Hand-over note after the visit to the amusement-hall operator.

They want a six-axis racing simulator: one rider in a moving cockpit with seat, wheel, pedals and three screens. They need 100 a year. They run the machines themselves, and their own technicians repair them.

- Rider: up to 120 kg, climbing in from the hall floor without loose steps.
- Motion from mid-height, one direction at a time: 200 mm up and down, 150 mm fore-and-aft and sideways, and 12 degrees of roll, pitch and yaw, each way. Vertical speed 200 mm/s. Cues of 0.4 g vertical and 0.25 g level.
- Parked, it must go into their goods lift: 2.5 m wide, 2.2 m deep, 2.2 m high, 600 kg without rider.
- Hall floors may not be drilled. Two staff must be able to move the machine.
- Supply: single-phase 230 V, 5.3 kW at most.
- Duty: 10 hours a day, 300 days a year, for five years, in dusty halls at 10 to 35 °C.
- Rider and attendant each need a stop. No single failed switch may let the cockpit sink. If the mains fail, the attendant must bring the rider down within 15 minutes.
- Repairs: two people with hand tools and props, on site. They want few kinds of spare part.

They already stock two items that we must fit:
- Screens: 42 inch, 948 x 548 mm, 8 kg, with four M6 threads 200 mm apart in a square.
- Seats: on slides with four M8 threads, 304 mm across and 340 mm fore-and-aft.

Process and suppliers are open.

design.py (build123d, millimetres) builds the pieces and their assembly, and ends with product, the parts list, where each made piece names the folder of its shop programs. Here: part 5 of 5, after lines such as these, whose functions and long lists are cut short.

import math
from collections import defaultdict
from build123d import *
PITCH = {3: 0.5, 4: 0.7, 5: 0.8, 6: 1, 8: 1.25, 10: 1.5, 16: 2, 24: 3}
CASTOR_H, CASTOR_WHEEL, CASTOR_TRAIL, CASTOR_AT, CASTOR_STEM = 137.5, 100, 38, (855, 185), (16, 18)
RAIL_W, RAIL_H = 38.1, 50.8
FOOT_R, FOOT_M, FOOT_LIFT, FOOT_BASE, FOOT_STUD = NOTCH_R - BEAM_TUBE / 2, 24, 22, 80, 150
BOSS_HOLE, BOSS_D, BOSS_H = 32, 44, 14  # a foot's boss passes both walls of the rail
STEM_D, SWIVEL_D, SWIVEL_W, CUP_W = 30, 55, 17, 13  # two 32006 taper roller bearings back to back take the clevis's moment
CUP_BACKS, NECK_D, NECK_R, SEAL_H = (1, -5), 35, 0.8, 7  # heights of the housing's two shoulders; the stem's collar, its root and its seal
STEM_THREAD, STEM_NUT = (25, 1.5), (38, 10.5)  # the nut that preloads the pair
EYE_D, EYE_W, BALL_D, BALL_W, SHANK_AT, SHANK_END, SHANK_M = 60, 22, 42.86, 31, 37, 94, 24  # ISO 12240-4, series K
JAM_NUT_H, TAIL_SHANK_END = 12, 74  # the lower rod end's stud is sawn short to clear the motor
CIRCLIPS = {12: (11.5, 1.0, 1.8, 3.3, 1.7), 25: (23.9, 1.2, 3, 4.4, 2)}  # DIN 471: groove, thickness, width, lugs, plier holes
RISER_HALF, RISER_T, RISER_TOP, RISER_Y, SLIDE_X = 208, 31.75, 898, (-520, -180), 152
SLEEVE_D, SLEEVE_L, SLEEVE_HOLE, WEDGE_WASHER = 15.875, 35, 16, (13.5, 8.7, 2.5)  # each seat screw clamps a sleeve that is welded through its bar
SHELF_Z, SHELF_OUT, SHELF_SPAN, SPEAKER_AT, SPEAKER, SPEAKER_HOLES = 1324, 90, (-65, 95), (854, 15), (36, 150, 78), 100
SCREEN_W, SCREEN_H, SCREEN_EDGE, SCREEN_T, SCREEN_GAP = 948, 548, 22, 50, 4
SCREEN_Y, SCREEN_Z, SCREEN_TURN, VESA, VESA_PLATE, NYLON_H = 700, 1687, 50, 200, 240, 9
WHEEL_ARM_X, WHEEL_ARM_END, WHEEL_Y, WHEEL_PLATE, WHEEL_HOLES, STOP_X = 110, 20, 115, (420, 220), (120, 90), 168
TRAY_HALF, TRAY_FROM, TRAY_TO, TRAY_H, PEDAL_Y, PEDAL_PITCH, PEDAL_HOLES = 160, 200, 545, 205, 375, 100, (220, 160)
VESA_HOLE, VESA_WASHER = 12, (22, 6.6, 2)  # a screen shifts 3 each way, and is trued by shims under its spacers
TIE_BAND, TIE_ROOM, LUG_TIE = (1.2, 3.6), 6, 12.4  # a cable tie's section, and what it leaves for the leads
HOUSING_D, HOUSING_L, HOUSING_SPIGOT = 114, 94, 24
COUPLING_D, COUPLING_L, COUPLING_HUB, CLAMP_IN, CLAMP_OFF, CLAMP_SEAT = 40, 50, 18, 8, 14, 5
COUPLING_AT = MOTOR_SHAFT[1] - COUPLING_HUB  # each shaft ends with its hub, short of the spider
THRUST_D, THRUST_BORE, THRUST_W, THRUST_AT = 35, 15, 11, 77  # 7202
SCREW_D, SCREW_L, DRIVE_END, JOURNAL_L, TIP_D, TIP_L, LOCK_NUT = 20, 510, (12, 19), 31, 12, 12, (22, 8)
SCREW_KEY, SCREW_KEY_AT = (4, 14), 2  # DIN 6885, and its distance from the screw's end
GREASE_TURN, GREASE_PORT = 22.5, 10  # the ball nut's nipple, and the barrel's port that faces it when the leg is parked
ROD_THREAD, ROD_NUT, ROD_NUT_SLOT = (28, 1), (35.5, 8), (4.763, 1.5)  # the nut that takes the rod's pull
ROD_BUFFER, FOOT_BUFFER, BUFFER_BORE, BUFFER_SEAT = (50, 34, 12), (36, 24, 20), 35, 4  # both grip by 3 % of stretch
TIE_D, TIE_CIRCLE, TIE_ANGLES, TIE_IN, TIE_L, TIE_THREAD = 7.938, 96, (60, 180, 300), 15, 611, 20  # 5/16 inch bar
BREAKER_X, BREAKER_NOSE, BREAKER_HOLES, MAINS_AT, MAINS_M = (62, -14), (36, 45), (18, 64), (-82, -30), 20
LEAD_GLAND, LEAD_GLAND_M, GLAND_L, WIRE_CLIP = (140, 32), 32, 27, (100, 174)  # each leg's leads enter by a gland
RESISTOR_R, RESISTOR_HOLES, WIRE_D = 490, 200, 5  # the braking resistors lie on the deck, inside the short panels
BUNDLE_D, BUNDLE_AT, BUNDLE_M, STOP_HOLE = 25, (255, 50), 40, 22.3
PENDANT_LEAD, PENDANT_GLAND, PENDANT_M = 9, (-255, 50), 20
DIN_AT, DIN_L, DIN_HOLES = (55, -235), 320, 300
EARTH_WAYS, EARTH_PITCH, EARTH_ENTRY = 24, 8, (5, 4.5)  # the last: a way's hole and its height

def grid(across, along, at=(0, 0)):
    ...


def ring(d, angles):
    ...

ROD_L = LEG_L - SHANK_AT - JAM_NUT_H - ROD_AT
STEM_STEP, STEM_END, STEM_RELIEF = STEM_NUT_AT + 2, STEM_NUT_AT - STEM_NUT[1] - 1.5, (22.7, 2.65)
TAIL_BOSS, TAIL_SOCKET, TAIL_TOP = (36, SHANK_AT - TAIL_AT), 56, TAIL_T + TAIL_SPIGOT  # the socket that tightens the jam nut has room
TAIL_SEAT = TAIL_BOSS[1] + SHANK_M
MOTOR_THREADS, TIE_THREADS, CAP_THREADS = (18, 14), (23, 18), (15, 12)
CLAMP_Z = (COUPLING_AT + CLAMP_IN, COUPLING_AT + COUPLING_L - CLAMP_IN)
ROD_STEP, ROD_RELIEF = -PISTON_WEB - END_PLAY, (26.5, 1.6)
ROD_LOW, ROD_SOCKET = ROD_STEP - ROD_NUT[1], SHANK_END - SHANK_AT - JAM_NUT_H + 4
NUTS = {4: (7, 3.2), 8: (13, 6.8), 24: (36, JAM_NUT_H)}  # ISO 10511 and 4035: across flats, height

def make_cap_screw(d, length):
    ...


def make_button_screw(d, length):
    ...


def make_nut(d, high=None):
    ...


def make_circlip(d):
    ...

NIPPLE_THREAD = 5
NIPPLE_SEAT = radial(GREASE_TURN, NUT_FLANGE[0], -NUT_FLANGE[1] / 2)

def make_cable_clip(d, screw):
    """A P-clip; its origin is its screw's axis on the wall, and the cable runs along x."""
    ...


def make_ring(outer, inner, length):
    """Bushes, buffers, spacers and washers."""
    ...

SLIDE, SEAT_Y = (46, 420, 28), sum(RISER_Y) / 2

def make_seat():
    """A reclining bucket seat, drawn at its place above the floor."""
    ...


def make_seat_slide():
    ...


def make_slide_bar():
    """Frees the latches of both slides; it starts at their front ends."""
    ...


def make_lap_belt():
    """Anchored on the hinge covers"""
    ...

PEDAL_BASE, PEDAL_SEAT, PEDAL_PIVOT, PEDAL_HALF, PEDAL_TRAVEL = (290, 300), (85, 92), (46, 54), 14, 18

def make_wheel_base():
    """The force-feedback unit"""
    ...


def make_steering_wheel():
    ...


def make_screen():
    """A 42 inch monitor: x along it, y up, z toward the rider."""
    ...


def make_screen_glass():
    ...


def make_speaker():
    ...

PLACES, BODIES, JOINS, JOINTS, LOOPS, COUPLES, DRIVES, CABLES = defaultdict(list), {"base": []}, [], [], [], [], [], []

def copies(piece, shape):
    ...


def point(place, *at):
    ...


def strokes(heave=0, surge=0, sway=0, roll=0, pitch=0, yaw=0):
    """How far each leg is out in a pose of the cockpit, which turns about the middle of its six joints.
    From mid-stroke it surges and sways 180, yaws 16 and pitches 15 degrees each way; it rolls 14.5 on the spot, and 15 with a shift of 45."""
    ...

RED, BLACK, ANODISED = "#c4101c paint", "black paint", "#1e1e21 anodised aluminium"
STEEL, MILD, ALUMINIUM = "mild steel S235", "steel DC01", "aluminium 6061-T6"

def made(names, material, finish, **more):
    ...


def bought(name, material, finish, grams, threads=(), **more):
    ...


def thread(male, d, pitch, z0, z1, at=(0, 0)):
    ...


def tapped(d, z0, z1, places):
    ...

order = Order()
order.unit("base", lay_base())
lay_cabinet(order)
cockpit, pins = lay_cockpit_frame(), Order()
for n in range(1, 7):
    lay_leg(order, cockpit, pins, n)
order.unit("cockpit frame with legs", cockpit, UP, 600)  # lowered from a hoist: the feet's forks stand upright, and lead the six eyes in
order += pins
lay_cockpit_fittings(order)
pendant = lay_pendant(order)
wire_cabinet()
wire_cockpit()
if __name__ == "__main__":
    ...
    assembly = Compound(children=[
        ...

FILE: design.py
        *copies("Bundle clip", make_cable_clip(BUNDLE_D, 4)),  # Bundle clip
        *copies("Seat", make_seat()),  # Seat
        *copies("Lap belt", make_lap_belt()),  # Lap belt
        *copies("Seat slide", make_seat_slide()),  # Seat slide
        *copies("Slide bar", make_slide_bar()),  # Slide bar
        *copies("Wedge washer", make_ring(*WEDGE_WASHER)),  # Wedge washer
        *copies("Wheel base", make_wheel_base()),  # Wheel base
        *copies("Steering wheel", make_steering_wheel()),  # Steering wheel
        *copies("Speaker", make_speaker()),  # Speaker
        *copies("Nylon spacer", make_ring(20, 6.4, NYLON_H)),  # Nylon spacer
        *copies("Screen washer", make_ring(*VESA_WASHER)),  # Screen washer
        *copies("Screen", make_screen()),  # Screen
        *copies("Screen glass", make_screen_glass()),  # Screen glass
        *copies("Button screw M3x8", make_button_screw(3, 8)),  # Button screw M3x8
        *copies("Button screw M4x12", make_button_screw(4, 12)),  # Button screw M4x12
        *copies("Button screw M4x35", make_button_screw(4, 35)),  # Button screw M4x35
        *copies("Button screw M4x8", make_button_screw(4, 8)),  # Button screw M4x8
        *copies("Button screw M5x12", make_button_screw(5, 12)),  # Button screw M5x12
        *copies("Button screw M5x8", make_button_screw(5, 8)),  # Button screw M5x8
        *copies("Button screw M6x12", make_button_screw(6, 12)),  # Button screw M6x12
        *copies("Cap screw M10x35", make_cap_screw(10, 35)),  # Cap screw M10x35
        *copies("Cap screw M5x12", make_cap_screw(5, 12)),  # Cap screw M5x12
        *copies("Cap screw M5x16", make_cap_screw(5, 16)),  # Cap screw M5x16
        *copies("Cap screw M6x16", make_cap_screw(6, 16)),  # Cap screw M6x16
        *copies("Cap screw M6x20", make_cap_screw(6, 20)),  # Cap screw M6x20
        *copies("Cap screw M6x25", make_cap_screw(6, 25)),  # Cap screw M6x25
        *copies("Cap screw M8x50", make_cap_screw(8, 50)),  # Cap screw M8x50
        *copies("Circlip 12", make_circlip(12)),  # Circlip 12
        *copies("Circlip 25", make_circlip(25)),  # Circlip 25
        *copies("Nut M24", make_nut(24)),  # Nut M24
        *copies("Nut M4", make_nut(4)),  # Nut M4
        *copies("Nut M8", make_nut(8)),  # Nut M8
    ])

    CASTOR, ROD_END = "braked swivel castor on an M16 stem, 100 x 32 PU wheel, 150 kg", "rod end M24 x 2, male, right-hand, bore 25, 68 kN"
    TAIL_END = f"short rod end M24 x 2, male, bore 25, its stud sawn to {TAIL_SHANK_END} from the eye"
    SWIVEL, P_CLIP = "taper roller bearing 32006, 30 x 55 x 17", "P-clip 14 mm, band 12 wide, rubber-lined steel, M5"
    MOTOR = "AC servo motor 230 V 750 W, 2.39 N m, 3000 rpm, 80 mm flange, with 24 V spring brake and 17-bit multi-turn absolute encoder"
    BALL_SCREW, THRUST = f"ball screw and nut 20 x 5, thread {SCREW_L} long, 15.2 kN", "sealed angular contact ball bearing 7202, 15 x 35 x 11, matched for a preloaded pair"
    FAN, STOP = "axial fan 120 x 120 x 25, 24 V, 135 m3/h", "latching mushroom stop switch for a 22 mm hole, two NC contacts, 24 V"
    SEAT, MONITOR = "reclining bucket seat with slides and lap belt", "LCD monitor 42 inch, 230 V 75 W, with C14 inlet and HDMI input, VESA 200"
    PEDAL_SET, WHEEL_SET = "three-pedal unit with sensors and a lead to its wheel", "force-feedback steering wheel 280 mm, 230 V 60 W, USB, with its own supply, motor and end stops"
    CONTROL = "hand-held pendant 24 V on a 5 m lead: latching mushroom stop switch with two NC contacts, reset button and spring-return key switch"
    product = {
        "name": "Six-axis racing simulator with three screens",
        "yearly": 100,
        "pieces": {
            **made("Deck, Long rail, Cross rail, Notch rail, Skirt, Joint pad, Castor pad, Step", STEEL, RED),
            **made("Foot boss", STEEL, RED, threads=tapped(FOOT_M, -BOSS_H, RAIL_H - 0.3, [(0, 0)])),
            **made("Tread plate, Sill plate, Light tray", "aluminium 5052-H32", "aluminium"),
            **made("Rear panel, Left panel, Right panel, Short panel, Chevron cover, Lid, Breaker box, Breaker bezel", MILD, RED),
            **made("Mounting plate", "galvanised steel DX51D", "zinc steel"),
            **made("Diffuser", "acrylic", "white plastic"),
            **made("Light bar", "acrylic", "#d8202a plastic"),
            **made("Motion board", "FR4", "green plastic"),
            **made("Swivel housing", STEEL, "#3c4442 paint"),
            **made("Clevis", "steel C45", "blackened steel", threads=[thread(True, *STEM_THREAD, STEM_END, STEM_STEP - STEM_RELIEF[1])]),
            **made("Bearing cap", "steel C45", "blackened steel"),
            **made("Rod nut", "steel C45", "blackened steel", threads=[thread(False, *ROD_THREAD, 0, ROD_NUT[1])]),
            **made("Clevis pin", "steel C45", "zinc steel"),
            **made("Tail flange", ALUMINIUM, ANODISED, threads=[thread(False, SHANK_M, 2, TAIL_BOSS[1], TAIL_SEAT)]),
            **made("Barrel foot", ALUMINIUM, ANODISED),
            **made("Bearing housing", ALUMINIUM, ANODISED, threads=tapped(8, HOUSING_L - TIE_THREADS[1], HOUSING_L, ring(TIE_CIRCLE, TIE_ANGLES))),
            **made("Motor tube, Head flange", STEEL, BLACK),
            **made("Barrel", ALUMINIUM, "#8a7f74 aluminium"),
            **made("Gland", ALUMINIUM, "aluminium"),
            **made("Piston", "phosphor bronze", "bronze"),
            **made("Key rail", "steel C45", "bright steel"),
            **made("Tip guide", "acetal (POM)", "white plastic"),
            **made("Rod", "steel C45", "chrome", threads=[thread(True, *ROD_THREAD, ROD_LOW, ROD_STEP - ROD_RELIEF[1]), thread(False, SHANK_M, 2, ROD_L - ROD_SOCKET, ROD_L)]),
            **made("Tie rod", "steel C45", "blackened steel", threads=[thread(True, 8, 1.25, 0, TIE_THREAD), thread(True, 8, 1.25, TIE_L - TIE_THREAD, TIE_L)]),
            **made("Node wrap, Node face, Node back, Node top, Cradle tube, Floor plate, Floor rail, Runner, Riser bar, Riser sleeve, Riser post, Wheel post, Front beam, Node block, Screen post, Screen rail, "
                   "Lower arm, Upper arm, Screen strut, Strut stay, Wheel arm, Screen ledge, Side ledge, Post cap, Cable lug, Speaker shelf, Screen plate, Wheel plate, Pedal tray", STEEL, RED),
            **{name: {"bought": "ISO4762 " + name.split()[-1], "finish": "blackened steel"} for name in PLACES if name.startswith("Cap screw")},
            **{name: {"bought": "ISO7380 " + name.split()[-1], "finish": "blackened steel" if name.endswith(("M5x12", "M6x12")) else "zinc steel"} for name in PLACES if name.startswith("Button screw")},
            **{f"Nut M{d}": {"bought": kind, "finish": "blackened steel" if d == 8 else "zinc steel"} for d, kind in zip(NUTS, ("ISO10511 M4", "ISO7040 M8", "ISO4035 M24x2"))},
            "Foot nut": {"bought": "ISO4032 M24", "finish": "zinc steel"},
            "Clinch nut": {"bought": "CLINCH M4"},
            "Clinch stud": {"bought": "STUD M4x12"},
            "Standoff": {"bought": "STANDOFF M3x12"},
            "Magnet": {"bought": "MAGNET 8x3"},
            "Parallel key": bought(f"parallel key DIN 6885 A 4 x 4 x {SCREW_KEY[1]}", "steel C45", "bright steel", 1.7),
            "Lead clip": bought(P_CLIP, "zinc steel", "zinc steel", 6.3),
            "Lead clip liner": bought(P_CLIP, "rubber", "black rubber", 1.5, flexible=True),
            "Wire clip": bought(f"moulded cable clamp for a {WIRE_D} mm bundle, 12 wide, one screw", "PA6", "black plastic", 0.8),
            "Bundle clip": bought(f"rubber-lined steel cable clamp for a {BUNDLE_D} mm bundle, 12 wide, one screw", "zinc steel", "zinc steel", 12),
            **{name: bought(f"nylon cable tie {TIE_BAND[1]} x {length}", "PA6", "black plastic", length / 200, flexible=True) for name, length in (("Cable tie", 200), ("Long tie", 290), ("Lug tie", 100))},
            **{f"Circlip {d}": bought(f"shaft circlip DIN 471 {d} x {t:g}, groove {groove:g} x {t + 0.1:g}", "spring steel", "blackened steel", grams, flexible=True) for (d, (groove, t, *_)), grams in zip(CIRCLIPS.items(), (0.5, 1.9))},
            "Lock washer": bought("spring lock washer M4, DIN 127 B, 4.1 x 7.6 x 0.9", "spring steel", "zinc steel", 0.2),
            "Wedge washer": bought("wedge-locking washer M8, glued pair, 8.7 x 13.5 x 2.5", "hardened steel", "zinc steel", 1.6),
            "Hole plug": bought("push-in rubber dust plug for a 15 mm hole", "rubber EPDM", "black rubber", 1.5),
            "Port plug": bought(f"push-in rubber dust plug for a {GREASE_PORT} mm hole", "rubber NBR", "black rubber", 0.5),
            "Grease nipple": bought("funnel grease nipple M6, DIN 3405, low head", "zinc steel", "zinc steel", 1.4, [thread(True, 6, 1, -NIPPLE_THREAD, 0)]),
            "Breather": bought("sintered bronze breather M5", "brass", "brass", 2.3, [thread(True, 5, 0.8, -NIPPLE_THREAD, 0)]),
            "Nylon spacer": bought("self-adhesive nylon spacer 20 x 6.4 x 9", "PA6", "white plastic", 2.9),
            "Screen washer": bought("large washer DIN 440 R, 6.6 x 22 x 2", "zinc steel", "zinc steel", 5.4),
            **{f"{kind} plug": bought(f"ribbed plug for tube {size}", "LDPE", "black plastic", grams) for kind, size, grams in (("Runner", "50.8 x 38.1", 12), ("Arm", "38.1 x 38.1 x 2.3", 9), ("Strut", "38.1 x 38.1 x 1.9", 9), ("Block", "76.2 x 76.2", 30), ("Rail", "76.2 x 38.1", 18))},
            "Castor stem": bought(CASTOR, "zinc steel", "zinc steel", 240, [thread(True, CASTOR_STEM[0], 2, 0, CASTOR_STEM[1])]),
            "Castor fork": bought(CASTOR, "zinc steel", "zinc steel", 424),
            "Castor wheel": bought(CASTOR, "polyurethane", "#6a2228 plastic", 198),
            "Levelling foot": bought(f"steel levelling foot M{FOOT_M} x {FOOT_STUD}, base {FOOT_BASE}, 3000 kg", "zinc steel", "#b8a660 steel", 1070, [thread(True, FOOT_M, PITCH[FOOT_M], 26, 26 + FOOT_STUD)]),
            "Swivel bearing inner": bought(SWIVEL, "bearing steel 100Cr6", "bright steel", 114),
            "Swivel bearing outer": bought(SWIVEL, "bearing steel 100Cr6", "bright steel", 56),
            "Swivel seal": bought(f"radial shaft seal {NECK_D} x {SWIVEL_D} x {SEAL_H}, NBR in a steel case", "rubber NBR", "black rubber", 14),
            "Stem nut": bought("self-locking bearing nut M25 x 1.5", "steel", "zinc steel", 45, [thread(False, *STEM_THREAD, 0, STEM_NUT[1])]),
            "Rod end": bought(ROD_END, "zinc steel", "zinc steel", 480, [thread(True, SHANK_M, 2, -SHANK_END, -SHANK_AT)]),
            "Rod end ball": bought(ROD_END, "bearing steel", "chrome", 169),
            "Tail rod end": bought(TAIL_END, "zinc steel", "zinc steel", 410, [thread(True, SHANK_M, 2, -TAIL_SHANK_END, -SHANK_AT)]),
            "Tail ball": bought(TAIL_END, "bearing steel", "chrome", 169),
            "Servo motor": bought(MOTOR, "aluminium", BLACK, 2400),
            "Servo rotor": bought(MOTOR, "steel", "bright steel", 700),
            "Motor plug": bought("keyed rectangular servo power and brake plug, 6 poles, 250 V 14 A", "PA6", "light grey plastic", 15),
            "Encoder plug": bought("keyed round shielded encoder plug, angled, 7 poles, 30 V", "PA6", "black plastic", 12),
            "Coupling": bought("backlash-free jaw coupling 40 x 50 with keyed clamping hubs, bores 19 and 12, 12 N m", "aluminium", "aluminium", 125,
                               [{"male": False, "d": 5, "pitch": 0.8, "from": [-0.75, CLAMP_OFF, z - COUPLING_AT], "to": [-14, CLAMP_OFF, z - COUPLING_AT]} for z in CLAMP_Z]),
            "Ball screw": bought(BALL_SCREW, "bearing steel", "bright steel", 1220, [thread(True, THRUST_BORE, 1, -JOURNAL_L, 1 - 2 * THRUST_W)]),
            "Ball nut": bought(BALL_SCREW, "bearing steel", "grey steel", 338,
                               [{"male": False, "d": 6, "pitch": 1, "from": NIPPLE_SEAT.position, "to": point(NIPPLE_SEAT, 0, 0, -NIPPLE_THREAD - 2)}]),
            "Lock nut": bought("self-locking bearing nut M15 x 1", "steel", "blackened steel", 15, [thread(False, THRUST_BORE, 1, 0, LOCK_NUT[1])]),
            "Thrust bearing inner": bought(THRUST, "bearing steel 100Cr6", "bright steel", 22),
            "Thrust bearing outer": bought(THRUST, "bearing steel 100Cr6", "bright steel", 24),
            **{name: bought("urethane buffer ring {} x {} x {}, 90 Shore A".format(*size), "rubber", "#b5482a rubber", grams) for name, size, grams in (("Foot buffer", FOOT_BUFFER, 13), ("Rod buffer", ROD_BUFFER, 15))},
            "Guide band": bought("guide strip 25 x 1.55, cut to length", "PTFE", "#6b4a35 plastic", 15, flexible=True),
            "Rod bush": bought("wrapped composite bush 35 x 39 x 30", "mild steel strip with sintered bronze and PTFE lining", "bronze", 52),
            "Wiper": bought("rod wiper 35 x 43 x 5, NBR in a steel case", "rubber NBR", "black rubber", 4),
            "Limit switch": bought("magnetic cylinder switch 24 V NC, 2.5 mT, with tie-rod clip", "PA6", "black plastic", 8),
            "Fan frame": bought(FAN, "PBT-GF30", "black plastic", 102),
            "Fan rotor": bought(FAN, "PBT-GF30", "dark grey plastic", 70),
            "Fan guard": bought("wire finger guard for a 120 mm fan", "steel", "chrome", 38),
            "Breaker": bought("two-pole circuit breaker 230 V with 30 mA trip and panel clip (C25 for the whole, C6 behind it for computer and screens)", "PA6 V0", "light grey plastic", 230, tapped(3, -9, 0, grid(*BREAKER_HOLES))),
            **{name: bought(f"{'split ' * (m == BUNDLE_M)}cable gland M{m} x 1.5, nylon, for {d} mm cable", "PA6", finish, m * m / 30, [thread(True, m, 1.5, -10, 0)]) for name, m, d, finish in (("Mains gland", MAINS_M, 11, "light grey plastic"), ("Bundle gland", BUNDLE_M, BUNDLE_D, "black plastic"), ("Pendant gland", PENDANT_M, PENDANT_LEAD, "black plastic"))},
            **{name: bought(f"gland locknut M{m} x 1.5, nylon", "PA6", "light grey plastic", m / 8, [thread(False, m, 1.5, 0, 6)]) for name, m in (("Mains gland nut", MAINS_M), ("Bundle gland nut", BUNDLE_M), ("Pendant gland nut", PENDANT_M), ("Lead gland nut", LEAD_GLAND_M))},
            "Lead gland": bought(f"cable gland M{LEAD_GLAND_M} x 1.5, nylon, with a slit three-hole seal", "PA6", "black plastic", 36, [thread(True, LEAD_GLAND_M, 1.5, -10, 0)]),
            "Stop button": bought(STOP, "PA6", "red plastic", 28, [thread(True, 22, 1.5, -13, 0)]),
            "Stop contacts": bought(STOP, "PA6", "grey plastic", 32, [thread(False, 22, 1.5, -13, 0)]),
            **{name: bought(CONTROL, "PC", finish, grams) for name, finish, grams in (("Pendant case", "yellow plastic", 380), ("Pendant stop", "red plastic", 28), ("Reset button", "blue plastic", 10), ("Lowering key", "chrome", 25))},
            "LED strip": bought("self-adhesive two-lead LED strip 24 V 2 W, 270 long, whose LEDs change colour by themselves", "PET", "white plastic", 5),
            "Servo drive": bought("AC servo drive 230 V 750 W, 12 A peak, step and direction, with 24 V logic supply, travel-inhibit inputs, dynamic brake, and a brake output that RS-485 can also set", "aluminium", "dark grey plastic", 1300),
            "Computer": bought("small game computer 230 V 350 W with three HDMI outputs", "steel", BLACK, 4200),
            "Mains filter": bought("mains filter 250 V 30 A", "steel", "zinc steel", 600),
            "Battery": bought("DC UPS module 24 V 10 A with 3.4 Ah lead-acid battery, charger and fuse", "steel", "grey paint", 3300),
            "Amplifier": bought("cased stereo amplifier 24 V, 2 x 15 W", "aluminium", BLACK, 220),
            "Power supply": bought("power supply 24 V 240 W, 10 A, 63 x 125 x 113, with rail clip", "aluminium", "aluminium", 1000),
            "Top-hat rail": bought(f"top-hat rail EN 60715 35 x 7.5, {DIN_L} long", "steel", "zinc steel", 110),
            "Contactor": bought("contactor 230 V 32 A, 24 V coil, with mirror contact and rail clip", "PA6 V0", "light grey plastic", 420),
            "Safety relay": bought("two-channel safety relay 24 V with monitored reset and feedback loop, with rail clip", "PA6 V0", "yellow plastic", 190),
            "Terminal block": bought("terminal block 12 ways, 250 V 32 A, with rail clip", "PA6 V0", "grey plastic", 210),
            "Earth bar": bought(f"brass earth terminal bar, {EARTH_WAYS} ways to 10 mm2, a screw to each", "brass", "brass", 165),
            "Earth lug": bought("ring terminal M4 for 4 mm2", "copper", "tin", 1.2),
            "Braking resistor": bought("aluminium-housed braking resistor 50 ohm 150 W with thermal cut-out", "aluminium", "#c9952c aluminium", 330),
            "Socket strip": bought("four-way IEC 60320 C13 socket strip with C14 inlet, 250 V 10 A", "ABS V0", "black plastic", 300),
            "Mains plug": bought("locking IEC 60320 C14 plug, 250 V 10 A, moulded on its cord", "PVC", "black plastic", 28),
            "Mains coupler": bought("locking IEC 60320 C13 connector, 250 V 10 A, moulded on its cord", "PVC", "black plastic", 26),
            "Video plug": bought("latching HDMI type A plug, moulded on its shielded 5 m lead", "PVC", "black plastic", 9),
            "Seat": bought(SEAT, "cloth over foam on a steel frame", "#45454f fabric", 13500),

            "Seat slide": bought(SEAT, "steel", BLACK, 1300, tapped(8, 0, 16, [(0, y - SEAT_Y) for y in RISER_Y])),
            "Slide bar": bought(SEAT, "steel", BLACK, 120),
            "Lap belt": bought(SEAT, "webbing", "black fabric", 450),
            "Pedal base": bought(PEDAL_SET, "ABS", "black plastic", 2200, tapped(6, 0, 14, grid(*PEDAL_HOLES))),
            "Pedal": bought(PEDAL_SET, "stainless steel", "bright steel", 300),
            "Wheel base": bought(WHEEL_SET, "ABS", "black plastic", 2300, tapped(6, 0, 14, grid(*WHEEL_HOLES))),
            "Steering wheel": bought(WHEEL_SET, "leather on aluminium", "black rubber", 900),
            "Screen": bought(MONITOR, "ABS", "black plastic", 5500, tapped(6, -SCREEN_T, 12 - SCREEN_T, grid(VESA, VESA))),
            "Screen glass": bought(MONITOR, "glass", "#3a4650 plastic", 2400),
            "Speaker": bought("loudspeaker in its box, 4 ohm 15 W", "ABS", "black plastic", 520, tapped(5, 0, 9, [(0, -SPEAKER_HOLES / 2), (0, SPEAKER_HOLES / 2)])),
        },
        "bodies": BODIES,
        "joins": JOINS,
        "joints": sorted(JOINTS, key=lambda joint: joint["name"].startswith("screw")),
        "loops": LOOPS,
        "couples": COUPLES,
        "drives": DRIVES,
        "tools": [{"on": "Seat-1", "at": [0, -420, 1200], "payload_kg": 120}],
        "carries": [{"on": ["Seat-1"], "newtons": 1200}],
        "beside": pendant,
        "cables": CABLES,
        "order": order,
        "show": [
            {"move": strokes(heave=235), "seconds": 1.3},
            {"move": {**strokes(heave=235, surge=60, pitch=9), "steering": 0, "throttle pedal": PEDAL_TRAVEL}, "seconds": 0.9},
            {"move": {**strokes(heave=235, sway=-50, roll=9, yaw=6), "steering": 80}, "seconds": 1},
            {"move": {**strokes(heave=235, sway=50, roll=-9, yaw=-6), "steering": -80}, "seconds": 1.4},
            {"move": {**strokes(heave=235, surge=-60, pitch=-9), "steering": 0, "throttle pedal": 0, "brake pedal": PEDAL_TRAVEL}, "seconds": 1},
            {"move": {**strokes(), "brake pedal": 0}, "seconds": 1.3},
        ],
        "spec": {"grams": 493000, "size": [2200, 1930, 1960], "volts": 230, "watts": 5300},
    }
